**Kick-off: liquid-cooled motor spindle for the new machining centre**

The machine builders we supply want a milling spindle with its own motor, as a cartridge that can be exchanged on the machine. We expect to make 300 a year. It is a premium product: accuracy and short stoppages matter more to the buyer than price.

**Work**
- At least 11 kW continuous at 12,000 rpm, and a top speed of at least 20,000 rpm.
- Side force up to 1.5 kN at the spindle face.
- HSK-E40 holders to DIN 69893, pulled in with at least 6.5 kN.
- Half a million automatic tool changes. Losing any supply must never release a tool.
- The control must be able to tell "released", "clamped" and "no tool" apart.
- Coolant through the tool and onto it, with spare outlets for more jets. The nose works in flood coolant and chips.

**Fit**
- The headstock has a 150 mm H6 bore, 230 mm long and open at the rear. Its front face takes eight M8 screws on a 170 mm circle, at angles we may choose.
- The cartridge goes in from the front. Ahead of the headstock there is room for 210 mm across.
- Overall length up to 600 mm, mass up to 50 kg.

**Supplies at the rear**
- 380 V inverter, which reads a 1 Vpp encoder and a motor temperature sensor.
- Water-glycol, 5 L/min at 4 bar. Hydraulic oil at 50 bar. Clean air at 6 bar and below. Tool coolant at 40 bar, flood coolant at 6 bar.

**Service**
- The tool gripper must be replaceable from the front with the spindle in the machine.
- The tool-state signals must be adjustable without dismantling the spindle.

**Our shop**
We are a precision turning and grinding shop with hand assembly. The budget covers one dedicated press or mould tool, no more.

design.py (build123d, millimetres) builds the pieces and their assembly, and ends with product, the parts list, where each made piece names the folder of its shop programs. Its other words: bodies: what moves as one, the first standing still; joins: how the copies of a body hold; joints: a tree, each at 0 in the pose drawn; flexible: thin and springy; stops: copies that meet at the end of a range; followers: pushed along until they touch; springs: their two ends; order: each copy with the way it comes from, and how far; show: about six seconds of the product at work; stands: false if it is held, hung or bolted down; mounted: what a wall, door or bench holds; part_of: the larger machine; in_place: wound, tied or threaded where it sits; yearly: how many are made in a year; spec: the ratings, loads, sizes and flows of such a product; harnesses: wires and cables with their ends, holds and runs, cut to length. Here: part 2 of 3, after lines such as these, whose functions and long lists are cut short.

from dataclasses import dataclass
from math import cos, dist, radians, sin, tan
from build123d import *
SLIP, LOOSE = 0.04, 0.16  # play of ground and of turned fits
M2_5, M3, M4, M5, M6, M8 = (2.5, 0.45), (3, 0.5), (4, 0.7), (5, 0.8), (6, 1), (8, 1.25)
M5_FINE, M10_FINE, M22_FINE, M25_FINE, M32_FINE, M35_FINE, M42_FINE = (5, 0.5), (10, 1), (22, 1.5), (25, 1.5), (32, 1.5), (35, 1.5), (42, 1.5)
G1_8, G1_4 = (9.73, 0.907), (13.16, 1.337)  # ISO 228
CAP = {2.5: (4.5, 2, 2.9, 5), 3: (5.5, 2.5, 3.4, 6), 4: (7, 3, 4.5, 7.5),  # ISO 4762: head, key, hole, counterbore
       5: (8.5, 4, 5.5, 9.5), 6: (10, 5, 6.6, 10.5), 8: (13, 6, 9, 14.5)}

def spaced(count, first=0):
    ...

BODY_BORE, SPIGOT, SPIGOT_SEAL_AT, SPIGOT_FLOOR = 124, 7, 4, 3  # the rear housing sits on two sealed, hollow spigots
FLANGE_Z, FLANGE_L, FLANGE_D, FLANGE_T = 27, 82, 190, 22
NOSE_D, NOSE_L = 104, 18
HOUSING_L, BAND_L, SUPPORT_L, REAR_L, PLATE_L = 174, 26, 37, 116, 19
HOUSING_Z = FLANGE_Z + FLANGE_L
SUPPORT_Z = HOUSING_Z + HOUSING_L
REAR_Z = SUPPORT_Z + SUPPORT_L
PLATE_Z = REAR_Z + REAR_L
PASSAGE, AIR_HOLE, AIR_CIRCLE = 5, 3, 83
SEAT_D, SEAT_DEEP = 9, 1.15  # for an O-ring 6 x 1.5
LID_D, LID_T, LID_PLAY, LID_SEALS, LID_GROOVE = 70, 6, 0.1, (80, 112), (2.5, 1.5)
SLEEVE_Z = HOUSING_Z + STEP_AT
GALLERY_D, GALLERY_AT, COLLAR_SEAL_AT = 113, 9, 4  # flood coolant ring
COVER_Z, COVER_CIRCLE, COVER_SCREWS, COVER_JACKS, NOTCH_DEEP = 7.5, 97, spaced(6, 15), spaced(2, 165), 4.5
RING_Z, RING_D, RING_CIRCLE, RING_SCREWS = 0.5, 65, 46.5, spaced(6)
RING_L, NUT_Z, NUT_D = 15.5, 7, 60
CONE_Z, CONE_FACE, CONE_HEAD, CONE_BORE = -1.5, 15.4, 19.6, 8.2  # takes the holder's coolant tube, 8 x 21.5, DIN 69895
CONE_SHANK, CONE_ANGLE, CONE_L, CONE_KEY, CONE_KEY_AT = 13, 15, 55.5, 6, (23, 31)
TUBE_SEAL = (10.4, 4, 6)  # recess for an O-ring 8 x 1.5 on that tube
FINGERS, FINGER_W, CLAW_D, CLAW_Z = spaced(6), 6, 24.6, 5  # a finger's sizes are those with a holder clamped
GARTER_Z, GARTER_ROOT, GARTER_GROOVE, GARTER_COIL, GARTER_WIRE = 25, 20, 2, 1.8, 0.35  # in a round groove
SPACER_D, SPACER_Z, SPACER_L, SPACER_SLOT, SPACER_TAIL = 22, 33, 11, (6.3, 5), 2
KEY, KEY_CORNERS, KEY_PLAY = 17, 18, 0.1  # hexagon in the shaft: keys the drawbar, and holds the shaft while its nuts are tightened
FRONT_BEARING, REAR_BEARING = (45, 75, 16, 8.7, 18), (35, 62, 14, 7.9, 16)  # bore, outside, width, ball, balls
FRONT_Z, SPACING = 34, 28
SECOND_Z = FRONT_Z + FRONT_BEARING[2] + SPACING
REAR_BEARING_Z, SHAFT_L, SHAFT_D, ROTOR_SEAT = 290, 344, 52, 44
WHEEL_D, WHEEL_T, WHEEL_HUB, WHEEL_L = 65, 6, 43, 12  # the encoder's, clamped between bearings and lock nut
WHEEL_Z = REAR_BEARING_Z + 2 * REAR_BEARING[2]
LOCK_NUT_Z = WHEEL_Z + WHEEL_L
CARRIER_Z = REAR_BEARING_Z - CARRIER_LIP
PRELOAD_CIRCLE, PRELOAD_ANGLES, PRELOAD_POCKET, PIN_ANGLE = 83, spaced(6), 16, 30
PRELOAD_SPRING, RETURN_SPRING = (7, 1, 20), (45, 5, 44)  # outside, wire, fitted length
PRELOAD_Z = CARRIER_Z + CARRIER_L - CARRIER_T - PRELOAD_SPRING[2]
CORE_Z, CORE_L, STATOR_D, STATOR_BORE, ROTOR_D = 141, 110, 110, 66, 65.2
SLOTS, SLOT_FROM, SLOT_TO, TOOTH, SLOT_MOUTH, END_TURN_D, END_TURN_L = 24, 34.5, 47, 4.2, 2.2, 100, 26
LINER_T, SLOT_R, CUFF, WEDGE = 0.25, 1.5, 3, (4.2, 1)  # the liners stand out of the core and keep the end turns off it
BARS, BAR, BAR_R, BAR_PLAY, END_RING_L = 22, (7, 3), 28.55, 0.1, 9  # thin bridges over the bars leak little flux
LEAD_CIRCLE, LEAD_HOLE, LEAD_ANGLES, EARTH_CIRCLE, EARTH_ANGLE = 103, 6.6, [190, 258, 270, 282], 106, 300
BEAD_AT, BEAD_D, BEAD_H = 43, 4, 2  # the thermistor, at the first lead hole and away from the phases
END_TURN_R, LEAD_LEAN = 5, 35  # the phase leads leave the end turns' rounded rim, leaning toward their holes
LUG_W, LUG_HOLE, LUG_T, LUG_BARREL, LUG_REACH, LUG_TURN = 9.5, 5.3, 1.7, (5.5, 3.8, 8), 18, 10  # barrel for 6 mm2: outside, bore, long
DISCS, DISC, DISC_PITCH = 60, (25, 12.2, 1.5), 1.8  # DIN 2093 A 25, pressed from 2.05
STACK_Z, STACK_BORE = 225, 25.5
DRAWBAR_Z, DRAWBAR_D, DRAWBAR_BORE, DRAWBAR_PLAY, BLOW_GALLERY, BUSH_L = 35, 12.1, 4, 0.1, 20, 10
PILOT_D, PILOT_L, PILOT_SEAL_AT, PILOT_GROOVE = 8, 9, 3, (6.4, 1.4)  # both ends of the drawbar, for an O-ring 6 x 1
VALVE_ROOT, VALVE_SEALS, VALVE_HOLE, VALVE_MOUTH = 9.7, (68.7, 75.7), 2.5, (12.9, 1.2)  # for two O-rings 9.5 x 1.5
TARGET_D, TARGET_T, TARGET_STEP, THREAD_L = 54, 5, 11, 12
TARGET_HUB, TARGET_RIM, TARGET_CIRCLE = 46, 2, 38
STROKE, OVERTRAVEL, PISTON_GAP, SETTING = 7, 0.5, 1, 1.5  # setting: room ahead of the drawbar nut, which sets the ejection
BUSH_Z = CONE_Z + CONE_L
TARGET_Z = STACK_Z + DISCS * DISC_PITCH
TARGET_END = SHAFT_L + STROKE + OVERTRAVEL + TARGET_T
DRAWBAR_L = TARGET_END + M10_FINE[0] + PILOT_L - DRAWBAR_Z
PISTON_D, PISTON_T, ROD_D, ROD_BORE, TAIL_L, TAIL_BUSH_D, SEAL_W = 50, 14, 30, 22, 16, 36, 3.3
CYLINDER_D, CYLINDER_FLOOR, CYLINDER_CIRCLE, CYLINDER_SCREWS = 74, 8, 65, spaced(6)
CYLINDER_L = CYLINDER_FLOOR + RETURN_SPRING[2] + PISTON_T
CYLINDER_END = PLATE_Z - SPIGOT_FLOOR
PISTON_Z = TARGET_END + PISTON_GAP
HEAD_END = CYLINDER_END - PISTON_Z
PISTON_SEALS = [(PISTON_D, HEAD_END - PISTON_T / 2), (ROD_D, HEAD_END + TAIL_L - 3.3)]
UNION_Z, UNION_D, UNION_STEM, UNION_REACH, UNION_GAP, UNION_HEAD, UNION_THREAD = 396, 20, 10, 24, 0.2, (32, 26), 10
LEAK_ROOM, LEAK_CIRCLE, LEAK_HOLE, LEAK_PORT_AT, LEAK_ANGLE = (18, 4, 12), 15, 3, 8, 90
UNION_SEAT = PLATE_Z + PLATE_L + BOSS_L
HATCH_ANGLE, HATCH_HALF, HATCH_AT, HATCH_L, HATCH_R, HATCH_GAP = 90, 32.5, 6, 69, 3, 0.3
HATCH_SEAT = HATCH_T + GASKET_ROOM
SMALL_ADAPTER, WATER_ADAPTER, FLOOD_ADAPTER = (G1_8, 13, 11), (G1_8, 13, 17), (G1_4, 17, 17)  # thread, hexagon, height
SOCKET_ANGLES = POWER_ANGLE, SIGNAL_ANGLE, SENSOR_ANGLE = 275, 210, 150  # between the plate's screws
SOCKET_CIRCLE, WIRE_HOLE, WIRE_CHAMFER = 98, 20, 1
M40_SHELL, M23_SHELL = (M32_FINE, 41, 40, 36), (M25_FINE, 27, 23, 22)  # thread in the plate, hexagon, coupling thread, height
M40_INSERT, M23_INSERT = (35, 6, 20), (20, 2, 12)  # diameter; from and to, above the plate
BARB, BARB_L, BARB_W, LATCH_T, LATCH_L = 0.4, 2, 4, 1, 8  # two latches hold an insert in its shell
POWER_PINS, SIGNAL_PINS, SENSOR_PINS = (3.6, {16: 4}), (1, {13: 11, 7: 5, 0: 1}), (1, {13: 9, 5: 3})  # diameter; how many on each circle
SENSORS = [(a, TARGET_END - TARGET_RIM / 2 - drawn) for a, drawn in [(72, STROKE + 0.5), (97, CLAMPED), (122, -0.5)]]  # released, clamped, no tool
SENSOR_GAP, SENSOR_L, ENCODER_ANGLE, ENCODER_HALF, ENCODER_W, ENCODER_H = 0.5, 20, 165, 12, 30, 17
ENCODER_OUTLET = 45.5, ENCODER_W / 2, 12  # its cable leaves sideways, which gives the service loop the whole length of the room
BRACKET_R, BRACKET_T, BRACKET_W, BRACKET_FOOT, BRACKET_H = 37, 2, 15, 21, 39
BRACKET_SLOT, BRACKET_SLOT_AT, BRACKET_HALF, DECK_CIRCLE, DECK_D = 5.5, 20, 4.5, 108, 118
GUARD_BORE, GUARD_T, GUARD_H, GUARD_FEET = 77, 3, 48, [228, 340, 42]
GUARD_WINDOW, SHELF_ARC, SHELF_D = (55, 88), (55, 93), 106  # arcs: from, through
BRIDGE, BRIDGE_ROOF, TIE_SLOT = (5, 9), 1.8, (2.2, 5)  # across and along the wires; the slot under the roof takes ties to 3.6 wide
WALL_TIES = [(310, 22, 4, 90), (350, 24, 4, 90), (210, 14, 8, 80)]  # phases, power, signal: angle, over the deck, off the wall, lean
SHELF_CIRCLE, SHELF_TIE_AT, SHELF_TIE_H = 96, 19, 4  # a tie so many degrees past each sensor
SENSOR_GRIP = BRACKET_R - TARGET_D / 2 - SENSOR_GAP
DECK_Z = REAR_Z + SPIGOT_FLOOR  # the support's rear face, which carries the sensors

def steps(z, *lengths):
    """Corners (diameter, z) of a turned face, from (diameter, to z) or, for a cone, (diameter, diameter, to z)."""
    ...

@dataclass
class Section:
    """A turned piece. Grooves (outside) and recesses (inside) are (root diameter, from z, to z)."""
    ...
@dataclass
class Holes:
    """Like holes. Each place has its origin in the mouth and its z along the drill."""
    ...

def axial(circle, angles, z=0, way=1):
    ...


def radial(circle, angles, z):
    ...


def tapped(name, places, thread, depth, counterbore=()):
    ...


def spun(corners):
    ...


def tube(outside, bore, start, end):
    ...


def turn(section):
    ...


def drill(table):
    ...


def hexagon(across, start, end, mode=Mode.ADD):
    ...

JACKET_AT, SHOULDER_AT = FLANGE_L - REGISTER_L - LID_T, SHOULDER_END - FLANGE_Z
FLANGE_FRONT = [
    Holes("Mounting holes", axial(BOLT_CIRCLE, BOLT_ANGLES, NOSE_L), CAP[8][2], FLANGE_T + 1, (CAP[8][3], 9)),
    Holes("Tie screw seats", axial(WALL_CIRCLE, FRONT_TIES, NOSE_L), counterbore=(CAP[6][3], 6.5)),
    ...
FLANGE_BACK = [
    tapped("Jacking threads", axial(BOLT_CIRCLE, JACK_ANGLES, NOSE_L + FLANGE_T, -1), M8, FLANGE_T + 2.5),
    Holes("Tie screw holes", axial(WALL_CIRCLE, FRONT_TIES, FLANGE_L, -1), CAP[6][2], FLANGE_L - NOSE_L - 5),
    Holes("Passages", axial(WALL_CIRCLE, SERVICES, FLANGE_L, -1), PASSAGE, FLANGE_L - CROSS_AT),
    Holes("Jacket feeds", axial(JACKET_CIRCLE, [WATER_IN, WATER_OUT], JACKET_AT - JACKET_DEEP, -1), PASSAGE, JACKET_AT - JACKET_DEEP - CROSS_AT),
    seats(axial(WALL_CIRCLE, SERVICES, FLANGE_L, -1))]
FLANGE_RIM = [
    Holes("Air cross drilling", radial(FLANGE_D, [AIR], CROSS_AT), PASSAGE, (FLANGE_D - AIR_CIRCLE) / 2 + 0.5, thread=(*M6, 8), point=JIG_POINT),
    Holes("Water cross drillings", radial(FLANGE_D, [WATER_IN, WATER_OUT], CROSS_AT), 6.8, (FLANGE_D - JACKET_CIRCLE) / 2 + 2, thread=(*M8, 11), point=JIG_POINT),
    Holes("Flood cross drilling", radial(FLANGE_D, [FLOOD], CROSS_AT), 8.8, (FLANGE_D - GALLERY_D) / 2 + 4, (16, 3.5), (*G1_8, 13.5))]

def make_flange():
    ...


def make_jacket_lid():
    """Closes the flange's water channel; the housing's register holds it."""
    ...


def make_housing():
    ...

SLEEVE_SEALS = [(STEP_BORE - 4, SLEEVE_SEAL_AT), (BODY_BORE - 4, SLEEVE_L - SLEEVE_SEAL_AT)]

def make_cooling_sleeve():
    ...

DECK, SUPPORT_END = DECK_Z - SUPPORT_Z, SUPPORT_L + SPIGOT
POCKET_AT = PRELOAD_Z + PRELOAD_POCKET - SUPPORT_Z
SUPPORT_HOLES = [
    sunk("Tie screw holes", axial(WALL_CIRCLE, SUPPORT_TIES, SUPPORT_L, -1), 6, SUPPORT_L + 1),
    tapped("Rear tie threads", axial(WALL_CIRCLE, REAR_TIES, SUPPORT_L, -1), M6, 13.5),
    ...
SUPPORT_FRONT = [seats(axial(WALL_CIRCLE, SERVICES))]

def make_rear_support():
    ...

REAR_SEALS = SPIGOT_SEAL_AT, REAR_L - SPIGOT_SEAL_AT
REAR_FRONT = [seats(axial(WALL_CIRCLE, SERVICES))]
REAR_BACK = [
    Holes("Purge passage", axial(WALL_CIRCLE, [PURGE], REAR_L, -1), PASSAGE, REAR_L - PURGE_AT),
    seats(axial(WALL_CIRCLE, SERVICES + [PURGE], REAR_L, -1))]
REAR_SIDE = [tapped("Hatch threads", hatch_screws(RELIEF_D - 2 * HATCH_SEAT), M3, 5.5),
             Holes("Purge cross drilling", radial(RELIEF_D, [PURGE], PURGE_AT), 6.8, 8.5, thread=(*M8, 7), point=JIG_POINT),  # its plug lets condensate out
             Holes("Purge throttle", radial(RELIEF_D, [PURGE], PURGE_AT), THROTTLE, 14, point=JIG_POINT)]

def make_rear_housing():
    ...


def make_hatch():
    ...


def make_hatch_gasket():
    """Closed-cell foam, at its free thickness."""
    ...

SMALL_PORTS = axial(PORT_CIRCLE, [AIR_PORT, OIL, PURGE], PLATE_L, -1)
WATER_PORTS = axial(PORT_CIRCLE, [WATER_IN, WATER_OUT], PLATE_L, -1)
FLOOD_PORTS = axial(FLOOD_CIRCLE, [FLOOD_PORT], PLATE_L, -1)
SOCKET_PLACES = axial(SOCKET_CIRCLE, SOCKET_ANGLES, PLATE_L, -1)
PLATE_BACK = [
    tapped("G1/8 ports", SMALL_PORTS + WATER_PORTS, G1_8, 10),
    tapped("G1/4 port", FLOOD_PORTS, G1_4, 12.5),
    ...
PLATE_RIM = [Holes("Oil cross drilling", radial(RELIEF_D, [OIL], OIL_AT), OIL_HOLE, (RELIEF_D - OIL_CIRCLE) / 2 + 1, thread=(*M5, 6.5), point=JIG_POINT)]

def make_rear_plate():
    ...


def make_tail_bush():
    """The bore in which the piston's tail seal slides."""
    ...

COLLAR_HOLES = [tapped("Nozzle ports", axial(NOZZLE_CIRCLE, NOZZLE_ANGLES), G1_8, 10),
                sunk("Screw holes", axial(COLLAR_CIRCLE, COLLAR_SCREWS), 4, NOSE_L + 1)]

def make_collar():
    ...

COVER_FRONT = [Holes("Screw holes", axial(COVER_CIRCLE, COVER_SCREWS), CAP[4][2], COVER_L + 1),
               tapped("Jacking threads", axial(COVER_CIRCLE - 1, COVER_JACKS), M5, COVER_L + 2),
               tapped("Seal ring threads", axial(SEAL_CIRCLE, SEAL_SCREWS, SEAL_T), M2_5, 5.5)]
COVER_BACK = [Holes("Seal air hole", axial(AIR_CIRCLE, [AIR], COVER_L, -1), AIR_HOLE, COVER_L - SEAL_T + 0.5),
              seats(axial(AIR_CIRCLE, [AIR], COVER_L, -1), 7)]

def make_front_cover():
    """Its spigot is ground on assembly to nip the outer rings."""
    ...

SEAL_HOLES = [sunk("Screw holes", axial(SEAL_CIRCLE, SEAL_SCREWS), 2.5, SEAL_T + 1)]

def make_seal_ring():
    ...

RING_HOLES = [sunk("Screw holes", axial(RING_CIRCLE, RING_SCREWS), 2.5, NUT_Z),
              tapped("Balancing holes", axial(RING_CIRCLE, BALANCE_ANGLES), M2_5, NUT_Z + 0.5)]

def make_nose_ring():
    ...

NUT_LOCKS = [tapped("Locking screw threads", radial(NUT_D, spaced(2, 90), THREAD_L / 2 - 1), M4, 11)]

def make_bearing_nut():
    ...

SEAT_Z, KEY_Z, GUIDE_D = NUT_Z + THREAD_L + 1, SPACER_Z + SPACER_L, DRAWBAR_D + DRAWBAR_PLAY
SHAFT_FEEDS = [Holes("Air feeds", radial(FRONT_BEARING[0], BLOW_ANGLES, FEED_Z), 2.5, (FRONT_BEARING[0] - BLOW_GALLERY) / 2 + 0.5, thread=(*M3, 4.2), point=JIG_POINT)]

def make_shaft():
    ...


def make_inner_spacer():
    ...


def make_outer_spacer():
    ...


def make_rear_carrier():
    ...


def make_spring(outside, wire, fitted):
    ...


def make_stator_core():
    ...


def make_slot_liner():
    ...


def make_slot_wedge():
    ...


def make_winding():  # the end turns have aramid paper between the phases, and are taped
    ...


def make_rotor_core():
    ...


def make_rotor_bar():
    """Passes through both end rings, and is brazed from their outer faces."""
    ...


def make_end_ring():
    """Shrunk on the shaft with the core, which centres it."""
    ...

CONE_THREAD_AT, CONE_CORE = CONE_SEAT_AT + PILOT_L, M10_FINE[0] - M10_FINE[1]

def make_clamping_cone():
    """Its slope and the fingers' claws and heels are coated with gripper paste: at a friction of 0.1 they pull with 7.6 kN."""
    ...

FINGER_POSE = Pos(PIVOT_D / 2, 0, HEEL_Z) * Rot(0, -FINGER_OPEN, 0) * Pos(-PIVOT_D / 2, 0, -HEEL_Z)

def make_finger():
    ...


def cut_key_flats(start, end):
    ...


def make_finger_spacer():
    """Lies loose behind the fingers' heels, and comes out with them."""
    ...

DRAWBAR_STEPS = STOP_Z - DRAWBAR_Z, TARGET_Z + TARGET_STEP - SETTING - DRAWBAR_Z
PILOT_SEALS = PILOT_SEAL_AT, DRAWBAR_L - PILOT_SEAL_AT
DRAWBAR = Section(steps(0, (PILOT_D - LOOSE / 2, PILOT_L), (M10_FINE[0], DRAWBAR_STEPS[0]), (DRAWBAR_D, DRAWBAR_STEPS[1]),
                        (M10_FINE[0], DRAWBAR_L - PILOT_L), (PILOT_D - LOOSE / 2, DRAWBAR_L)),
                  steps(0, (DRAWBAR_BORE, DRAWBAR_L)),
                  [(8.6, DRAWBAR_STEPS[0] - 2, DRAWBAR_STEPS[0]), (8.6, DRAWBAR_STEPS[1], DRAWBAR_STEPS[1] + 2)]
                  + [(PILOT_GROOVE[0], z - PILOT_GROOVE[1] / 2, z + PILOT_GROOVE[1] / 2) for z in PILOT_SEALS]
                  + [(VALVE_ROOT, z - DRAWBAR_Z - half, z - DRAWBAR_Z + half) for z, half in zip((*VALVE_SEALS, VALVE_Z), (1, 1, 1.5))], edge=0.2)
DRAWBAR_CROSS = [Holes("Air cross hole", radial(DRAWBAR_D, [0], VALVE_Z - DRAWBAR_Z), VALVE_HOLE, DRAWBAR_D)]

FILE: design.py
def make_drawbar():
    """Two O-rings keep coolant from the discs and shut its cross hole. Released, the front one leaves its bore, and air blows face and taper clean."""
    with BuildPart() as bar:
        turn(DRAWBAR)
        drill(DRAWBAR_CROSS)
    return bar.part


STOP_BUSH = Section(steps(0, (KEY_CORNERS, BUSH_L)), steps(0, (M10_FINE[0], BUSH_L)), edge=0.3)


def make_stop_bush():
    """Keys the drawbar to the shaft, locks the cone, and stops both when there is no tool. Air passes its corners to the taper."""
    with BuildPart() as bush:
        turn(STOP_BUSH)
        cut_key_flats(0, BUSH_L)
    return bush.part


TARGET_L = TARGET_END - TARGET_Z
DRAWBAR_NUT = Section(steps(0, (STACK_BORE - SLIP, TARGET_L - TARGET_T), (TARGET_HUB, TARGET_L - TARGET_RIM), (TARGET_D, TARGET_L)),
                      steps(0, (GUIDE_D, TARGET_STEP), (M10_FINE[0], TARGET_L)), edge=0.2)
TARGET_HOLES = [Holes("Spanner holes", axial(TARGET_CIRCLE, spaced(2), TARGET_L, -1), 4, TARGET_T + 1),
                tapped("Balancing holes", axial(TARGET_CIRCLE, [a for a in spaced(12) if a not in spaced(2)], TARGET_L, -1), M3, TARGET_T + 1)]


def make_drawbar_nut():
    """Seats the disc springs and is the rear balancing plane; the piston pushes it, the sensors see its rim, and the union's rotor locks it."""
    with BuildPart() as nut:
        turn(DRAWBAR_NUT)
        drill(TARGET_HOLES)
    return nut.part


# ---- Release unit and sensors

CYLINDER = Section(steps(0, (CYLINDER_D - SLIP, CYLINDER_L)),
                   steps(0, (ROD_D + 0.05, CYLINDER_FLOOR), (RETURN_SPRING[0] + 1, CYLINDER_L - PISTON_T - PISTON_GAP - STROKE),
                         (PISTON_D, CYLINDER_L - 2.5), (PISTON_D, PISTON_D + 1.2, CYLINDER_L - 1.5), (PISTON_D + 6, CYLINDER_L)))
CYLINDER_BACK = [tapped("Screw threads", axial(CYLINDER_CIRCLE, CYLINDER_SCREWS, CYLINDER_L, -1), M5, 9.5)]
CYLINDER_FRONT = [Holes("Vent", axial(ROD_D + 5.5, [180]), 2.5, CYLINDER_FLOOR + 1)]


def make_cylinder():
    with BuildPart() as cylinder:
        turn(CYLINDER)
        drill(CYLINDER_BACK + CYLINDER_FRONT)
    return cylinder.part


PISTON = Section(steps(0, (ROD_D - SLIP, HEAD_END - PISTON_T), (PISTON_D - SLIP, HEAD_END - 1.5), (TAIL_BUSH_D, HEAD_END), (ROD_D - SLIP, HEAD_END + TAIL_L)),
                 steps(0, (ROD_BORE, HEAD_END + TAIL_L)),
                 [(d - 4.4, z - SEAL_W / 2, z + SEAL_W / 2) for d, z in PISTON_SEALS])


def make_piston():
    with BuildPart() as piston:
        turn(PISTON)
    return piston.part


BRACKET_HOLE = DECK_CIRCLE / 2 * cos(radians(BRACKET_HALF)) - BRACKET_R, DECK_CIRCLE / 2 * sin(radians(BRACKET_HALF))


def make_sensor_bracket():
    with BuildPart() as bracket:
        with BuildSketch(Plane.XZ) as angle:
            Rectangle(BRACKET_FOOT, BRACKET_T, align=Align.MIN)
            Rectangle(BRACKET_T, BRACKET_H, align=Align.MIN)
            for at, radius in [(0, 2 * BRACKET_T), (BRACKET_T, BRACKET_T)]:
                fillet(angle.vertices().sort_by_distance((at, at, 0))[0], radius)
        extrude(amount=BRACKET_W / 2, both=True)
        with BuildSketch(Plane.YZ):
            SlotCenterPoint((0, BRACKET_H), (0, BRACKET_SLOT_AT), BRACKET_SLOT)
        extrude(amount=BRACKET_T, mode=Mode.SUBTRACT)
        with Locations(BRACKET_HOLE, (BRACKET_HOLE[0], -BRACKET_HOLE[1])):
            Hole(CAP[3][2] / 2, 2 * BRACKET_T)
    return bracket.part


# A tie bridge has its origin on its roof and its z along the wires, and is so high.
WALL_BRIDGES = [(Rot(0, 0, a) * Pos(GUARD_BORE / 2 + GUARD_T + high, 0, z) * Rot(-lean, 0, 0), high) for a, z, high, lean in WALL_TIES]
SHELF_BRIDGES = [(Rot(0, 0, a + SHELF_TIE_AT) * Pos(SHELF_CIRCLE / 2, 0, GUARD_H + SHELF_TIE_H) * Rot(-90, 0, -90), SHELF_TIE_H) for a, _ in SENSORS]


def make_cable_guard():
    """Its wall stands between the wires and what turns; where it is open for the sensors, its shelf keeps their slack behind it."""
    with BuildPart() as guard:
        add(tube(GUARD_BORE + 2 * GUARD_T, GUARD_BORE, 0, GUARD_H))
        for (start, arc), z, height, mode in [(GUARD_WINDOW, 0, GUARD_H - GUARD_T, Mode.SUBTRACT), (SHELF_ARC, GUARD_H - GUARD_T, GUARD_T, Mode.ADD)]:
            with BuildSketch(Plane.XZ.rotated((0, 0, start))):
                with Locations((GUARD_BORE / 2, z)):
                    Rectangle((SHELF_D - GUARD_BORE) / 2, height, align=Align.MIN)
            revolve(axis=Axis.Z, revolution_arc=arc, mode=mode)
        fillet(guard.edges().filter_by(GeomType.CIRCLE).group_by(SortBy.RADIUS)[-1], 1)
        with Locations(*axial(GUARD_BORE, [ENCODER_ANGLE])):
            Box(ENCODER_W, ENCODER_W + 2, ENCODER_H + 1, align=(Align.CENTER, Align.CENTER, Align.MIN), mode=Mode.SUBTRACT)
        with Locations(*axial(GUARD_BORE + GUARD_T, GUARD_FEET)):
            Box((DECK_D - GUARD_BORE) / 2 - GUARD_T, 9, GUARD_T, align=(Align.MIN, Align.CENTER, Align.MIN))
        drill([Holes("Screw holes", axial(DECK_CIRCLE, GUARD_FEET), CAP[3][2], GUARD_T)])
        under = Align.MAX, Align.CENTER, Align.CENTER
        for roof, high in WALL_BRIDGES + SHELF_BRIDGES:
            with Locations(roof):
                Box(high + 1, *BRIDGE, align=under)
            with Locations(roof * Pos(-BRIDGE_ROOF, 0, 0)):
                Box(TIE_SLOT[0], BRIDGE[0], TIE_SLOT[1], align=under, mode=Mode.SUBTRACT)
    return guard.part


# ---- Bought parts

def make_cap_screw(d, length):
    with BuildPart() as screw:
        turn(Section(steps(-length, (d, 0), (CAP[d][0], d)), steps(-length, (0, d)), edge=0))
        chamfer(screw.edges().group_by(Axis.Z)[0] + screw.edges().group_by(Axis.Z)[-1], d / 10)
        hexagon(CAP[d][1], 0.45 * d, d, Mode.SUBTRACT)
    return screw.part


def make_countersunk_screw(length):
    with BuildPart() as screw:
        add(spun([(0, -length), (1.5, -length), (1.5, -1.86), (3.36, 0), (0, 0)]))
        hexagon(2, -1.3, 0, Mode.SUBTRACT)
    return screw.part


def make_set_screw(d, length):
    with BuildPart() as screw:
        add(tube(d, 0, -length, 0))
        chamfer(screw.edges().group_by(Axis.Z)[0], d / 10)
        hexagon(d / 2, -0.39 * length, 0, Mode.SUBTRACT)
    return screw.part


def make_screw_plug():
    with BuildPart() as plug:
        add(spun([(0, -8), (G1_8[0] / 2, -8), (G1_8[0] / 2, 0), (7, 0), (7, 2.5), (6.5, 3), (0, 3)]))
        hexagon(5, -2, 3, Mode.SUBTRACT)
    return plug.part


def make_nozzle():  # its ball swivels toward the tool; drawn straight and in one
    with BuildPart() as nozzle:
        turn(Section(steps(-8, (G1_8[0], 0), (14, 4)), steps(-8, (4, 4)), edge=0))
        fillet(nozzle.edges().group_by(Axis.Z)[-1].sort_by(SortBy.RADIUS)[-1], 3.2)
        hexagon(4.5, 0, 4, Mode.SUBTRACT)
    return nozzle.part


def make_adapter(thread, across, height):
    with BuildPart() as adapter:
        hexagon(across, 0, height)
        add(spun([(0, 0), (across, 0), (across, height - 0.3 * across), (0.48 * across, height), (0, height)]), mode=Mode.INTERSECT)
        add(tube(thread[0], 0, -8, 0))
        add(spun([(0, -8), (0.3 * thread[0], -8), (0.3 * thread[0], 2), (thread[0] / 2, 2), (thread[0] / 2, height), (0, height)]), mode=Mode.SUBTRACT)
    return adapter.part


def make_o_ring(bore, cord):
    with BuildPart() as ring:
        Torus((bore + cord) / 2, cord / 2)
    return ring.part


def make_garter_spring():  # its close coils are drawn as a tube, without the nib that joins its ends
    with BuildPart() as spring:
        with BuildSketch(Plane.XZ):
            with Locations(((GARTER_ROOT + GARTER_COIL) / 2 + 0.2, 0)):
                Circle(GARTER_COIL / 2)
                Circle(GARTER_COIL / 2 - GARTER_WIRE, mode=Mode.SUBTRACT)
        revolve(axis=Axis.Z, revolution_arc=358)
    return spring.part


def make_outer_ring(bore, outside, width, ball, balls):
    """Angular contact bearing; the outer ring's thick face lies on z = 0."""
    mean = (bore + outside) / 4
    with BuildPart() as ring:
        turn(Section(steps(0, (outside, width)), steps(0, (2 * mean + 0.4 * ball, width / 2), (2 * mean + 0.94 * ball, width)), edge=0.6))
        with Locations((0, 0, width / 2)):
            Torus(mean, 0.52 * ball, mode=Mode.SUBTRACT)
    return ring.part


def make_inner_ring(bore, outside, width, ball, balls):  # in one with balls and cage, without the seals
    mean = (bore + outside) / 4
    with BuildPart() as ring:
        turn(Section(steps(0, (2 * mean - 0.6 * ball, width)), steps(0, (bore, width)), edge=0.6))
        add(tube(2 * mean + 0.24 * ball, 2 * mean - 0.24 * ball, 0.07 * width, 0.93 * width))
        with Locations((0, 0, width / 2)):
            with PolarLocations(mean, balls):
                Sphere(ball / 2)
    return ring.part


def make_lock_nut():
    with BuildPart() as nut:
        turn(Section(steps(0, (43, 52, 2.5), (52, 12)), steps(0, (M35_FINE[0], 12)), edge=0))
        with PolarLocations(26, 3, 60):
            Box(4, 5, 24, mode=Mode.SUBTRACT)
        drill([Holes("Locking screws", radial(52, spaced(3), 7), counterbore=(6, 1))])
    return nut.part


def make_disc_stack():
    """The discs face each other in turn, and touch on narrow lands."""
    outer, inner, cone, land = DISC[0] / 2, DISC[1] / 2, DISC_PITCH - DISC[2], 0.4
    outside, inside = [(outer, 0)], [(outer - land, 0)]
    for z in (2 * k * DISC_PITCH for k in range(DISCS // 2)):
        middle, end = z + DISC_PITCH, z + 2 * DISC_PITCH
        outside += [(outer, middle - cone), (inner + land, middle), (outer, middle + cone)]
        inside += [(inner, z + cone), (inner, end - cone), (outer - land, end)]
    return spun(outside + [(outer, DISCS * DISC_PITCH)] + inside[::-1])


def make_union_rotor():
    with BuildPart() as rotor:
        hexagon(14, 0, 2 * THREAD_L)
        add(tube(UNION_STEM, 0, THREAD_L, UNION_Z + UNION_REACH - TARGET_END))
        drill([Holes("Passage", [Pos()], DRAWBAR_BORE, UNION_SEAT, (PILOT_D, THREAD_L + PILOT_L), (*M10_FINE, THREAD_L))])
    return rotor.part


def make_union_housing():
    """Centred by its body. What its face seal weeps is caught behind a narrow gap, and the purge air carries it to the leak port."""
    front, (across, height) = UNION_Z - UNION_SEAT, UNION_HEAD
    with BuildPart() as housing:
        hexagon(across, 0, height)
        add(tube(UNION_D - SLIP / 2, 0, front, 0) + tube(M22_FINE[0], 0, -UNION_THREAD, 0))
        add(tube(LEAK_ROOM[0], 0, front + LEAK_ROOM[1], front + LEAK_ROOM[2]), mode=Mode.SUBTRACT)
        drill([Holes("Stem's bore", [Pos(0, 0, front)], counterbore=(UNION_STEM + 2 * UNION_GAP, UNION_REACH + 2)),
               Holes("Inlet", axial(0, [0], height, -1), PASSAGE, height - front, thread=(*G1_4, 12.5)),
               Holes("Leak passage", axial(LEAK_CIRCLE, [LEAK_ANGLE], front + LEAK_ROOM[1]), LEAK_HOLE, LEAK_PORT_AT - front - LEAK_ROOM[1]),
               Holes("Leak port", radial(across, [LEAK_ANGLE], LEAK_PORT_AT), thread=(*G1_8, 9))])
    return housing.part


def make_sensor():
    """The sensing face lies on z = 0."""
    return tube(M5_FINE[0], 0, 0, SENSOR_L)


def make_sensor_nuts():  # two nuts, which clamp the bracket between them, as one piece
    with BuildPart() as nuts:
        hexagon(8, SENSOR_GRIP - 2.5, SENSOR_GRIP)
        hexagon(8, SENSOR_GRIP + BRACKET_T, SENSOR_GRIP + BRACKET_T + 2.5)
        add(make_sensor(), mode=Mode.SUBTRACT)
    return nuts.part


def make_encoder_wheel():
    with BuildPart() as wheel:
        turn(Section(steps(0, (WHEEL_HUB, WHEEL_L - WHEEL_T), (WHEEL_D, WHEEL_L)), steps(0, (REAR_BEARING[0] + SLIP / 2, WHEEL_L))))  # no teeth
    return wheel.part


def make_encoder_head():
    with BuildPart() as head:
        with Locations((WHEEL_D / 2 + 0.2, 0, 0)):
            Box(24, ENCODER_W, ENCODER_H, align=(Align.MIN, Align.CENTER, Align.MIN))
        drill([Holes("Screw holes", axial(DECK_CIRCLE, [-ENCODER_HALF, ENCODER_HALF]), CAP[4][2], ENCODER_H)])
    return head.part


def make_socket(shell, insert):
    """The shell of an M23 or M40 receptacle, which is screwed in empty."""
    (thread, across, coupling, height), (bore, seat, top) = shell, insert
    with BuildPart() as socket:
        turn(Section(steps(-10, (thread[0], 0), (coupling, height)), steps(-10, (0, height)), recesses=[(bore + 1, top - BARB_L, top + SLIP)], edge=0))
        hexagon(across, 0, 5)
        drill([Holes("Wire passage", axial(0, [0], height, -1), thread[0] - 7, 2 * height, (bore, height - seat))])
    return socket.part


def make_insert(insert, pin, circles):  # in one with its crimp contacts, and without its key
    """It clicks into its shell from outside, and comes out when both latches are pressed back."""
    d, start, end = insert
    with BuildPart() as carrier:
        add(spun([(0, end - BARB_L), ((d - SLIP) / 2, end - BARB_L), (d / 2 + BARB, end), (0, end)]))
        Box(2 * d, BARB_W, 4 * end, mode=Mode.INTERSECT)
        add(tube(d - SLIP, 0, start, end))
        with BuildSketch(Plane.XY.offset(end)), GridLocations(d - 3 * LATCH_T, 0, 2, 1):
            Rectangle(LATCH_T, d)
        extrude(amount=-LATCH_L, mode=Mode.SUBTRACT)
        with Locations(*[place for circle, count in circles.items() for place in axial(circle, spaced(count), end)]):
            add(tube(pin, 0, 0, 0.4 * d))
    return carrier.part


def make_lead_sleeve():
    with BuildPart() as sleeve:
        add(tube(LEAD_HOLE + 0.2, 4.6, 2 - DECK, 0) + tube(9, 4.6, 0, 1.5))
    return sleeve.part


LUG_MOUTH = Pos(0, LUG_REACH, LUG_BARREL[0] / 2 + 0.1) * Rot(-90, 0, 0)


def make_earth_lug():
    outside, bore, length = LUG_BARREL
    with BuildPart() as lug:
        with BuildSketch():
            Circle(LUG_W / 2)
            Rectangle(outside - 1, LUG_REACH - length, align=(Align.CENTER, Align.MIN))
            Circle(LUG_HOLE / 2, mode=Mode.SUBTRACT)
        extrude(amount=LUG_T)
        with Locations(LUG_MOUTH):
            add(tube(outside, 0, -length - 2, 0) - tube(bore, 0, -length, 0))
    return lug.part


# ---- Assembly

AXIS = Plane((0, 0, FLANGE_D / 2), x_dir=(0, 0, 1), z_dir=(0, 1, 0)).location


def at(z, angle=0, r=0):
    return AXIS * Rot(0, 0, angle) * Pos(r, 0, z)


def fitted(part, z, places, depth=0):
    """Copies of a screw or fitting in the holes of the piece at z, seated so deep."""
    return [at(z) * place * Pos(0, 0, depth) * Rot(180, 0, 0) * part for place in places]


def screws(part, z, holes):
    return fitted(part, z, holes.places, holes.counterbore[1])


FLIP = Rot(180, 0, 0)
JOINT_SEATS = [(FLANGE_Z, FLANGE_BACK[-1]), (SUPPORT_Z, SUPPORT_FRONT[-1]), (REAR_Z, REAR_FRONT[-1]), (REAR_Z, REAR_BACK[-1])]
FRONT_PLACES = [at(FRONT_Z + FRONT_BEARING[2]) * FLIP, at(SECOND_Z)]  # back to back
REAR_PLACES = [at(REAR_BEARING_Z), at(REAR_BEARING_Z + REAR_BEARING[2])]  # in tandem
SENSOR_PLACES = [at(z, a, TARGET_D / 2 + SENSOR_GAP) * Rot(0, 90, 0) for a, z in SENSORS]
LID_SEAL_Z = FLANGE_Z + JACKET_AT - LID_GROOVE[1] / 2
TURNS_END = CORE_Z + CORE_L + END_TURN_L
LUG_PLACE = at(DECK_Z, EARTH_ANGLE, EARTH_CIRCLE / 2) * Rot(0, 0, LUG_TURN)

if __name__ == "__main__":
    small_screw, plug, port_seal = make_cap_screw(2.5, 8), make_screw_plug(), make_o_ring(6, 1.5)
    finger, bar, end_ring, bracket = make_finger(), make_rotor_bar(), make_end_ring(), make_sensor_bracket()
    liner, wedge = make_slot_liner(), make_slot_wedge()
    assembly = Compound(children=[
        at(FLANGE_Z) * make_flange(),  # Flange-1
        at(FLANGE_Z + JACKET_AT + LID_PLAY) * make_jacket_lid(),  # Jacket lid-1
        at(HOUSING_Z) * make_housing(),  # Housing-1
        at(SLEEVE_Z) * make_cooling_sleeve(),  # Cooling sleeve-1
        at(SUPPORT_Z) * make_rear_support(),  # Rear support-1
        at(REAR_Z) * make_rear_housing(),  # Rear housing-1
        at(REAR_Z + HATCH_AT) * make_hatch(),  # Hatch-1
        at(REAR_Z + HATCH_AT) * make_hatch_gasket(),  # Hatch gasket-1
        at(PLATE_Z) * make_rear_plate(),  # Rear plate-1
        at(CYLINDER_END) * make_tail_bush(),  # Tail bush-1
        at(FLANGE_Z) * make_collar(),  # Collar-1
        at(COVER_Z) * make_front_cover(),  # Front cover-1
        at(COVER_Z) * make_seal_ring(),  # Seal ring-1
        at(RING_Z) * make_nose_ring(),  # Nose ring-1
        at(NUT_Z) * make_bearing_nut(),  # Bearing nut-1
        at(0) * make_shaft(),  # Shaft-1
        at(SECOND_Z - SPACING) * make_inner_spacer(),  # Inner spacer-1
        at(SECOND_Z - SPACING) * make_outer_spacer(),  # Outer spacer-1
        at(CARRIER_Z) * make_rear_carrier(),  # Rear carrier-1
        *[at(PRELOAD_Z, a, PRELOAD_CIRCLE / 2) * make_spring(*PRELOAD_SPRING) for a in PRELOAD_ANGLES],  # Preload spring
        at(CORE_Z) * make_stator_core(),  # Stator core-1
        *[at(CORE_Z, a) * liner for a in spaced(SLOTS)],  # Slot liner
        *[at(CORE_Z, a, SLOT_FROM + WEDGE[1] / 2) * wedge for a in spaced(SLOTS)],  # Slot wedge
        at(CORE_Z) * make_winding(),  # Winding-1
        at(CORE_Z) * make_rotor_core(),  # Rotor core-1
        *[at(CORE_Z, a, BAR_R) * bar for a in spaced(BARS)],  # Rotor bar
        *[at(z) * end_ring for z in (CORE_Z - END_RING_L, CORE_Z + CORE_L)],  # End ring
        at(CONE_Z) * make_clamping_cone(),  # Clamping cone-1
        *[at(0, a) * FINGER_POSE * finger for a in FINGERS],  # Finger
        at(SPACER_Z) * make_finger_spacer(),  # Finger spacer-1
        at(DRAWBAR_Z) * make_drawbar(),  # Drawbar-1
        at(BUSH_Z) * make_stop_bush(),  # Stop bush-1
        at(TARGET_Z) * make_drawbar_nut(),  # Drawbar nut-1
        at(CYLINDER_END - CYLINDER_L) * make_cylinder(),  # Cylinder-1
        at(PISTON_Z) * make_piston(),  # Piston-1
        at(CYLINDER_END - CYLINDER_L + CYLINDER_FLOOR) * make_spring(*RETURN_SPRING),  # Return spring-1
        *[at(DECK_Z, a, BRACKET_R) * bracket for a, _ in SENSORS],  # Sensor bracket
        at(DECK_Z) * make_cable_guard(),  # Cable guard-1
        *[place * make_outer_ring(*FRONT_BEARING) for place in FRONT_PLACES],  # Front bearing outer ring
        *[place * make_inner_ring(*FRONT_BEARING) for place in FRONT_PLACES],  # Front bearing inner ring
        *[place * make_outer_ring(*REAR_BEARING) for place in REAR_PLACES],  # Rear bearing outer ring
        *[place * make_inner_ring(*REAR_BEARING) for place in REAR_PLACES],  # Rear bearing inner ring
        at(LOCK_NUT_Z) * make_lock_nut(),  # Lock nut-1
        at(SUPPORT_Z + POCKET_AT - 9, PIN_ANGLE, PRELOAD_CIRCLE / 2) * tube(4, 0, 0, 20),  # Carrier pin-1
        at(STACK_Z) * make_disc_stack(),  # Disc spring stack-1
        at(GARTER_Z, 30) * make_garter_spring(),  # Finger closing ring-1
        at(TARGET_END) * make_union_rotor(),  # Union rotor-1
        at(UNION_SEAT) * make_union_housing(),  # Union housing-1
        *[place * make_sensor() for place in SENSOR_PLACES],  # Sensor
        *[place * make_sensor_nuts() for place in SENSOR_PLACES],  # Sensor nuts
        at(WHEEL_Z) * make_encoder_wheel(),  # Encoder wheel-1
        at(DECK_Z, ENCODER_ANGLE) * make_encoder_head(),  # Encoder head-1
        at(TURNS_END, LEAD_ANGLES[0], BEAD_AT) * tube(BEAD_D, 0, 0, BEAD_H),  # Thermistor-1
        LUG_PLACE * make_earth_lug(),  # Earth lug-1
        LUG_PLACE * Pos(0, 0, LUG_T) * tube(10, LUG_HOLE, 0, 0.5),  # Earth washer-1
        *fitted(make_lead_sleeve(), SUPPORT_Z, SUPPORT_HOLES[3].places),  # Lead sleeve
        *fitted(make_socket(M40_SHELL, M40_INSERT), PLATE_Z, SOCKET_PLACES[:1]),  # Power socket
        *fitted(make_socket(M23_SHELL, M23_INSERT), PLATE_Z, SOCKET_PLACES[1:2]),  # Signal socket
        *fitted(make_socket(M23_SHELL, M23_INSERT), PLATE_Z, SOCKET_PLACES[2:]),  # Sensor socket
        *fitted(make_insert(M40_INSERT, *POWER_PINS), PLATE_Z, SOCKET_PLACES[:1]),  # Power insert
        *fitted(make_insert(M23_INSERT, *SIGNAL_PINS), PLATE_Z, SOCKET_PLACES[1:2]),  # Signal insert
        *fitted(make_insert(M23_INSERT, *SENSOR_PINS), PLATE_Z, SOCKET_PLACES[2:]),  # Sensor insert
        *fitted(make_adapter(*SMALL_ADAPTER), PLATE_Z, SMALL_PORTS),  # Short adapter
        *fitted(make_adapter(*WATER_ADAPTER), PLATE_Z, WATER_PORTS),  # Water adapter
        *fitted(make_adapter(*FLOOD_ADAPTER), PLATE_Z, FLOOD_PORTS),  # Flood adapter
        *fitted(make_nozzle(), FLANGE_Z, COLLAR_HOLES[0].places[:1]),  # Nozzle
        *fitted(plug, FLANGE_Z, COLLAR_HOLES[0].places[1:]) + screws(plug, FLANGE_Z, FLANGE_RIM[2]),  # Port plug
        *fitted(make_set_screw(6, 6), FLANGE_Z, FLANGE_RIM[0].places, 0.3),  # Air plug
        *fitted(make_set_screw(8, 8), FLANGE_Z, FLANGE_RIM[1].places, 0.3),  # Water plug
        *fitted(make_set_screw(8, 5), REAR_Z, REAR_SIDE[1].places, 0.1),  # Drain plug
        *fitted(make_set_screw(3, 3), 0, SHAFT_FEEDS[0].places, 0.3),  # Feed plug
        *fitted(make_set_screw(5, 5), PLATE_Z, PLATE_RIM[0].places, 0.2),  # Oil plug
        *fitted(make_set_screw(4, 8), NUT_Z, NUT_LOCKS[0].places, (NUT_D - M42_FINE[0]) / 2 - 8),  # Locking screw
        *screws(make_cap_screw(6, 65), FLANGE_Z, FLANGE_FRONT[1]),  # Front tie screw

        *screws(make_cap_screw(6, 40), SUPPORT_Z, SUPPORT_HOLES[0]),  # Support screw
        *screws(make_cap_screw(6, 140), PLATE_Z, PLATE_BACK[4]),  # Rear tie screw
        *screws(make_cap_screw(5, 25), PLATE_Z, PLATE_BACK[5]),  # Cylinder screw
        *screws(make_cap_screw(4, 20), FLANGE_Z, COLLAR_HOLES[1]),  # Collar screw
        *fitted(make_cap_screw(4, 25), COVER_Z, COVER_FRONT[0].places, NOTCH_DEEP),  # Cover screw
        *screws(small_screw, COVER_Z, SEAL_HOLES[0]),  # Seal ring screw
        *screws(small_screw, RING_Z, RING_HOLES[0]),  # Nose ring screw
        *fitted(make_cap_screw(3, 8), SUPPORT_Z, SUPPORT_HOLES[6].places[:6], -BRACKET_T),  # Bracket screw
        *fitted(make_cap_screw(3, 8), SUPPORT_Z, SUPPORT_HOLES[6].places[6:], -GUARD_T),  # Guard screw
        *fitted(make_cap_screw(4, 25), SUPPORT_Z, SUPPORT_HOLES[7].places, -ENCODER_H),  # Encoder screw
        *fitted(make_cap_screw(5, 10), SUPPORT_Z, SUPPORT_HOLES[8].places, -LUG_T - 0.5),  # Earth screw
        *fitted(make_countersunk_screw(8), REAR_Z, REAR_SIDE[0].places, 0.04 - HATCH_SEAT),  # Hatch screw
        *[seal for z, holes in JOINT_SEATS for seal in fitted(port_seal, z, holes.places, SEAT_DEEP / 2)],  # Passage seal
        *fitted(make_o_ring(4, 1.5), COVER_Z, COVER_BACK[-1].places, SEAT_DEEP / 2),  # Cover seal
        at(LID_SEAL_Z) * make_o_ring(LID_SEALS[0] - 2, 2),  # Inner lid seal-1
        at(LID_SEAL_Z) * make_o_ring(LID_SEALS[1] - 2, 2),  # Outer lid seal-1
        at(SLEEVE_Z + SLEEVE_SEALS[0][1]) * make_o_ring(SLEEVE_SEALS[0][0], 2.5),  # Front sleeve seal-1
        at(SLEEVE_Z + SLEEVE_SEALS[1][1]) * make_o_ring(SLEEVE_SEALS[1][0], 2.5),  # Rear sleeve seal-1
        at(FLANGE_Z + COLLAR_SEAL_AT) * make_o_ring(NOSE_D - 1, 2),  # Collar bore seal-1
        at(FLANGE_Z + NOSE_L - 0.75) * make_o_ring(GALLERY_D + 2, 2),  # Collar face seal-1
        at(CYLINDER_END - 0.75) * make_o_ring(PISTON_D + 2, 2),  # Cylinder seal-1
        at(PISTON_Z + PISTON_SEALS[0][1]) * make_o_ring(PISTON_D - 4.5, 2.5),  # Piston seal-1
        at(PISTON_Z + PISTON_SEALS[1][1]) * make_o_ring(ROD_D - 4.5, 2.5),  # Tail seal-1
        at(CONE_Z + sum(TUBE_SEAL[1:]) / 2) * make_o_ring(8, 1.5),  # Tube seal-1
        *[at(DRAWBAR_Z + z) * make_o_ring(6, 1) for z in PILOT_SEALS],  # Drawbar seal
        *[at(z) * make_o_ring(9.5, 1.5) for z in VALVE_SEALS],  # Shaft seal
        *[at(REAR_Z + z) * make_o_ring(BODY_BORE - 1, 1.5) for z in REAR_SEALS],  # Rear housing seal
    ])

FORE, AFT = [0, -1, 0], [0, 1, 0]


def point(z, angle=0, r=0):
    return list(at(z, angle, r).position)


def outward(angle):
    return [sin(radians(angle)), 0, cos(radians(angle))]


def copies(name, last, first=1):
    return [f"{name}-{k}" for k in range(first, last + 1)]


def put(names, way, travel=40):
    return {"put": names if isinstance(names, list) else [names if "@" in names or "-" in names else names + "-1"], "from": way, "travel": travel}


def thread(size, start, end, male=True):
    return {"male": male, "d": size[0], "pitch": size[1], "from": [0, 0, start], "to": [0, 0, end]}


def made(name, material, finish, *threads):
    return name, {"folder": name.lower().replace(" ", "_"), "material": material, "finish": finish, **({"threads": threads} if threads else {})}


def unit(name, bought, material, finish, grams, *threads):
    return name, {"bought": bought, "material": material, "finish": finish, "grams": grams, **({"threads": threads} if threads else {})}


# ---- Wiring: all of it lies inside and stands still

def wire_end(copy, by, place, **more):
    """The wires leave along the z of the place."""
    return {"on": copy, "by": by, "at": list(place.position), "out": list(place.z_axis.direction), **more}


def contacts(name, kind, angle, insert):
    """Crimp pins, put into their insert once the wires are through plate and shell."""
    return {"on": name + " socket-1", "drawn": name + " insert-1", "by": kind, "at": point(PLATE_Z + PLATE_L + insert[1], angle, SOCKET_CIRCLE / 2),
            "out": FORE, "fitted_in_place": True, "after": name + " insert-1"}


def tie(bridge, bundle):
    """A heat-stabilised cable tie round a bundle of that diameter."""
    place = at(DECK_Z) * bridge[0] * Pos(bundle / 2, 0, 0)
    return {"tie": "Cable guard-1", "at": list(place.position), "along": list(place.z_axis.direction), "after": "Guard screw-1"}


def through_support(angle):
    return [point(z, angle, LEAD_CIRCLE / 2) for z in (SUPPORT_Z + 2, DECK_Z + 2)]


def service_loop(hold, length, end, socket, *places):
    """Lets an insert come some 15 clear of its shell. Places are (height over the deck, angle, radius)."""
    return {"via": [hold, length, *[point(DECK_Z + z, a, r) for z, a, r in places], point(PLATE_Z + SPIGOT, socket, SOCKET_CIRCLE / 2), end], "cover": "braid"}


POWER_WIRE, PTC_WIRE = "6 mm2 PTFE flex 600 V", "AWG26 PTFE 600 V blue"  # the phases carry 28.5 A without end, and 35 A at S6 40%
PHASES = list(zip("UVW", ("brown", "black", "grey"), LEAD_ANGLES[1:], (106, 95, 85)))  # net, colour, lead hole, length to the first tie
PHASE_START = Pos(END_TURN_D / 2 - END_TURN_R, 0, -END_TURN_R) * Rot(0, LEAD_LEAN, 0) * Pos(0, 0, END_TURN_R)
POWER_HARNESS = {  # the welds, and the star point, are sleeved and laced to the end turns before these are impregnated
    "name": "Power", "after": "@stator",
    "ends": {"X1": contacts("Power", "M40 4", POWER_ANGLE, M40_INSERT),
             **{net: wire_end("Winding-1", "weld", at(TURNS_END, a) * PHASE_START) for net, _, a, _ in PHASES},
             "earth": wire_end("Earth screw-1", "ring M5", LUG_PLACE * LUG_MOUTH, drawn="Earth lug-1", after="Earth screw-1")},
    "holds": {"phases": tie(WALL_BRIDGES[0], 8.2), "power": tie(WALL_BRIDGES[1], 9.4)},
    "runs": [service_loop("power", 200, "X1", POWER_ANGLE, (33, 17, 53), (54, 28, 55), (77, 22, 51), (88, 358, 46), (89, 326, 45), (95, 294, 46)),
             {"via": ["phases", 35, "power"], "cover": "braid"}, ["earth", 40, "power"],
             *[[net, length, *through_support(a), "phases"] for net, _, a, length in PHASES]],
    "wires": [*[[net, f"{net}.1", f"X1.{net}", f"{POWER_WIRE} {colour}", 28.5] for net, colour, _, _ in PHASES],
              ["PE", "earth.1", "X1.PE", f"{POWER_WIRE} green-yellow"]]}

ENCODER_CORES = [  # net, pin, colour, amps, pair by pair; the pins are those of the usual 17-pole drive cable for 1 Vpp
    ("A+", 1, "white", 0.01), ("A-", 2, "brown", 0.01), ("B+", 11, "pink", 0.01), ("B-", 12, "black", 0.01),
    ("R+", 3, "grey", 0.01), ("R-", 13, "yellow", 0.01), ("+5V", 10, "red", 0.1), ("GND", 7, "blue", 0.1),
    ("+5V sense", 16, "green", 0), ("GND sense", 15, "violet", 0), ("screen", 17, "clear", 0)]
SIGNAL_HARNESS = {
    "name": "Signal", "after": "@stator",
    "ends": {"X2": contacts("Signal", "M23 17", SIGNAL_ANGLE, M23_INSERT),
             "encoder": wire_end("Encoder head-1", "lead", at(DECK_Z, ENCODER_ANGLE) * Pos(ENCODER_OUTLET) * Rot(-90, 0, 0), after="Encoder head-1"),
             "PTC": wire_end("Thermistor-1", "lead", at(TURNS_END + BEAD_H / 2, LEAD_ANGLES[0], BEAD_AT + BEAD_D / 2) * Rot(0, 90, 0))},
    "holds": {"signal": tie(WALL_BRIDGES[2], 5.6)},
    "runs": [service_loop("signal", 172, "X2", SIGNAL_ANGLE, (19, 235, 54), (30, 252, 57), (49, 260, 57), (68, 258, 52), (82, 245, 47), (96, 226, 46)),
             ["encoder", 24.5, "signal"], {"via": ["PTC", 78, *through_support(LEAD_ANGLES[0]), "signal"], "cover": "twisted"}],
    "wires": [["PTC1", "PTC.1", "X2.8", PTC_WIRE, 0.002], ["PTC2", "PTC.2", "X2.9", PTC_WIRE, 0.002]],
    "cables": [{"kind": "5x2x0.08 screened twisted-pair cable", "d": 4, "from": "encoder", "to": "X2",
                "cores": [[net, str(k), str(pin), colour, amps] for k, (net, pin, colour, amps) in enumerate(ENCODER_CORES, 1)]}]}

SENSOR_HARNESS = {  # each sensor has three pins of its own, so no contact takes two cores
    "name": "Sensors", "after": "Guard screw-1",
    "ends": {"X3": contacts("Sensor", "M23 12", SENSOR_ANGLE, M23_INSERT),
             **{f"S{k}": wire_end(f"Sensor-{k}", "lead", place * Pos(0, 0, SENSOR_L)) for k, place in enumerate(SENSOR_PLACES, 1)}},
    "holds": {f"shelf{k}": tie(bridge, bundle) for k, (bridge, bundle) in enumerate(zip(SHELF_BRIDGES, (2.5, 5, 5.8)), 1)},
    "runs": [service_loop("shelf3", 120, "X3", SENSOR_ANGLE, (55, 160, 51), (60, 174, 54), (72, 181, 54), (86, 180, 53), (97, 169, 49), (105, 155, 48)),
             ["S1", 49, "shelf1", 21, "shelf2", 21, "shelf3"], ["S2", 44, "shelf2"], ["S3", 42, "shelf3"]],  # their bows give as the sensors are set
    "cables": [{"kind": "3x0.08 PUR cable", "d": 2.5, "from": f"S{k}", "to": "X3",
                "cores": [["+24V", "1", str(3 * k - 2), "brown", 0.03], ["0V", "3", str(3 * k - 1), "blue", 0.01], [state, "4", str(3 * k), "black", 0.02]]}
               for k, state in enumerate(("released", "clamped", "no tool"), 1)]}

ALLOY, CASE, LIGHT, BLACK = "alloy steel 42CrMo4", "case-hardening steel 16MnCr5", "aluminium 6061-T6", "black anodised"
FRONT_NAME = "hybrid angular contact bearing 7009, 45 x 75 x 16, 15 deg, P4, sealed and greased"
REAR_NAME = "hybrid angular contact bearing 7007, 35 x 62 x 14, 15 deg, P4, sealed and greased"
SENSOR_NAME = "inductive sensor M5 x 20, flush, 0.8 mm, PNP 24 V, with cable"
UNION_NAME = "rotary union, 24000 rpm, 70 bar, coolant or air, G1/4 inlet, G1/8 leak port, 8 mm drawbar stroke, 0.1 mm offset, with FKM seal"
POWER_SOCKET = "M40 power receptacle, 3 poles and earth, 630 V 70 A, crimp pins for 6 mm2, earth bonded to the shell, IP67, with FKM seal"
SIGNAL_SOCKET, SENSOR_SOCKET = (f"M23 signal receptacle, {poles} poles, 60 V, crimp pins, IP67, with FKM seal" for poles in (17, 12))
FINGER_BODIES = [f"finger {k + 1}" for k in range(len(FINGERS))]
RELEASE = PISTON_GAP + STROKE
PORTS_Z = PLATE_Z + PLATE_L - 4

product = {
    "name": "Liquid-cooled milling spindle, 150 mm, HSK-E40",
    "yearly": 300,
    "part_of": "machining centre",
    "stands": False,
    "mounted": ["Flange-1"],
    "pieces": dict([
        made("Flange", ALLOY, "ground steel"),
        made("Jacket lid", "stainless steel 303", "stainless steel"),
        made("Housing", ALLOY, "ground steel"),
        made("Cooling sleeve", "steel C45", "nickel"),
        made("Rear support", ALLOY, "ground steel"),
        made("Rear housing", LIGHT, BLACK),
        made("Hatch", "aluminium 5052-H32", BLACK),
        made("Hatch gasket", "foam", "black foam"),  # closed-cell NBR
        made("Rear plate", LIGHT, BLACK),
        made("Tail bush", ALLOY, "ground steel"),
        made("Collar", "steel C45", "blackened steel"),
        made("Front cover", ALLOY, "ground steel"),
        made("Seal ring", "bronze CuSn12", "copper"),
        made("Nose ring", ALLOY, "ground steel"),
        made("Bearing nut", ALLOY, "steel", thread(M42_FINE, 0, THREAD_L - 2, False)),
        made("Shaft", CASE, "ground steel", thread(M42_FINE, NUT_Z + 0.5, SEAT_Z - 3), thread(M35_FINE, LOCK_NUT_Z + 2, SHAFT_L)),
        made("Inner spacer", "bearing steel 100Cr6", "ground steel"),
        made("Outer spacer", "bearing steel 100Cr6", "ground steel"),
        made("Rear carrier", CASE, "ground steel"),
        made("Preload spring", "spring steel", "steel"),
        made("Stator core", "electrical steel M270-35A", "dark steel"),
        made("Slot liner", "aramid paper", "cream plastic"),
        made("Slot wedge", "G10 laminate", "green plastic"),
        made("Winding", "copper winding", "copper"),
        made("Rotor core", "electrical steel M270-35A", "dark steel"),
        made("Rotor bar", "copper ETP", "copper"),
        made("End ring", "copper CuCr1Zr", "copper"),
        made("Clamping cone", CASE, "ground steel", thread(M10_FINE, CONE_THREAD_AT, CONE_L, False)),
        made("Finger", "tool steel S7", "steel"),
        made("Finger spacer", ALLOY, "steel"),
        made("Drawbar", ALLOY, "ground steel", thread(M10_FINE, PILOT_L, DRAWBAR_STEPS[0] - 2),
             thread(M10_FINE, DRAWBAR_STEPS[1] + 2, DRAWBAR_L - PILOT_L)),
        made("Stop bush", "bronze CuAl10", "bronze", thread(M10_FINE, 0, BUSH_L, False)),
        made("Drawbar nut", CASE, "steel", thread(M10_FINE, TARGET_STEP, TARGET_L, False)),
        made("Cylinder", ALLOY, "steel"),
        made("Piston", CASE, "ground steel"),
        made("Return spring", "spring steel", "steel"),
        made("Sensor bracket", "stainless steel 304", "stainless steel"),
        made("Cable guard", "PA12", "grey plastic"),
        unit("Front bearing outer ring", FRONT_NAME, "bearing steel 100Cr6", "ground steel", 110),
        unit("Front bearing inner ring", FRONT_NAME, "bearing steel 100Cr6 ring, silicon nitride balls, cage", "ground steel", 100),
        unit("Rear bearing outer ring", REAR_NAME, "bearing steel 100Cr6", "ground steel", 68),
        unit("Rear bearing inner ring", REAR_NAME, "bearing steel 100Cr6 ring, silicon nitride balls, cage", "ground steel", 62),
        unit("Lock nut", "precision lock nut M35 x 1.5, 52 x 12, radial screws", ALLOY, "blackened steel", 100, thread(M35_FINE, 0, 12, False)),
        unit("Locking screw", "brass-tipped set screw M4 x 8", "steel, 45H", "black steel", 0.5, thread(M4, 0, -7)),  # tip not drawn
        unit("Disc spring stack", "60 disc springs DIN 2093 A, 25 x 12.2 x 1.5, in series, 123 free, 1850 N fitted",
             "spring steel 51CrV4", "phosphated, dark grey", 264),  # loose discs, drawn as one solid
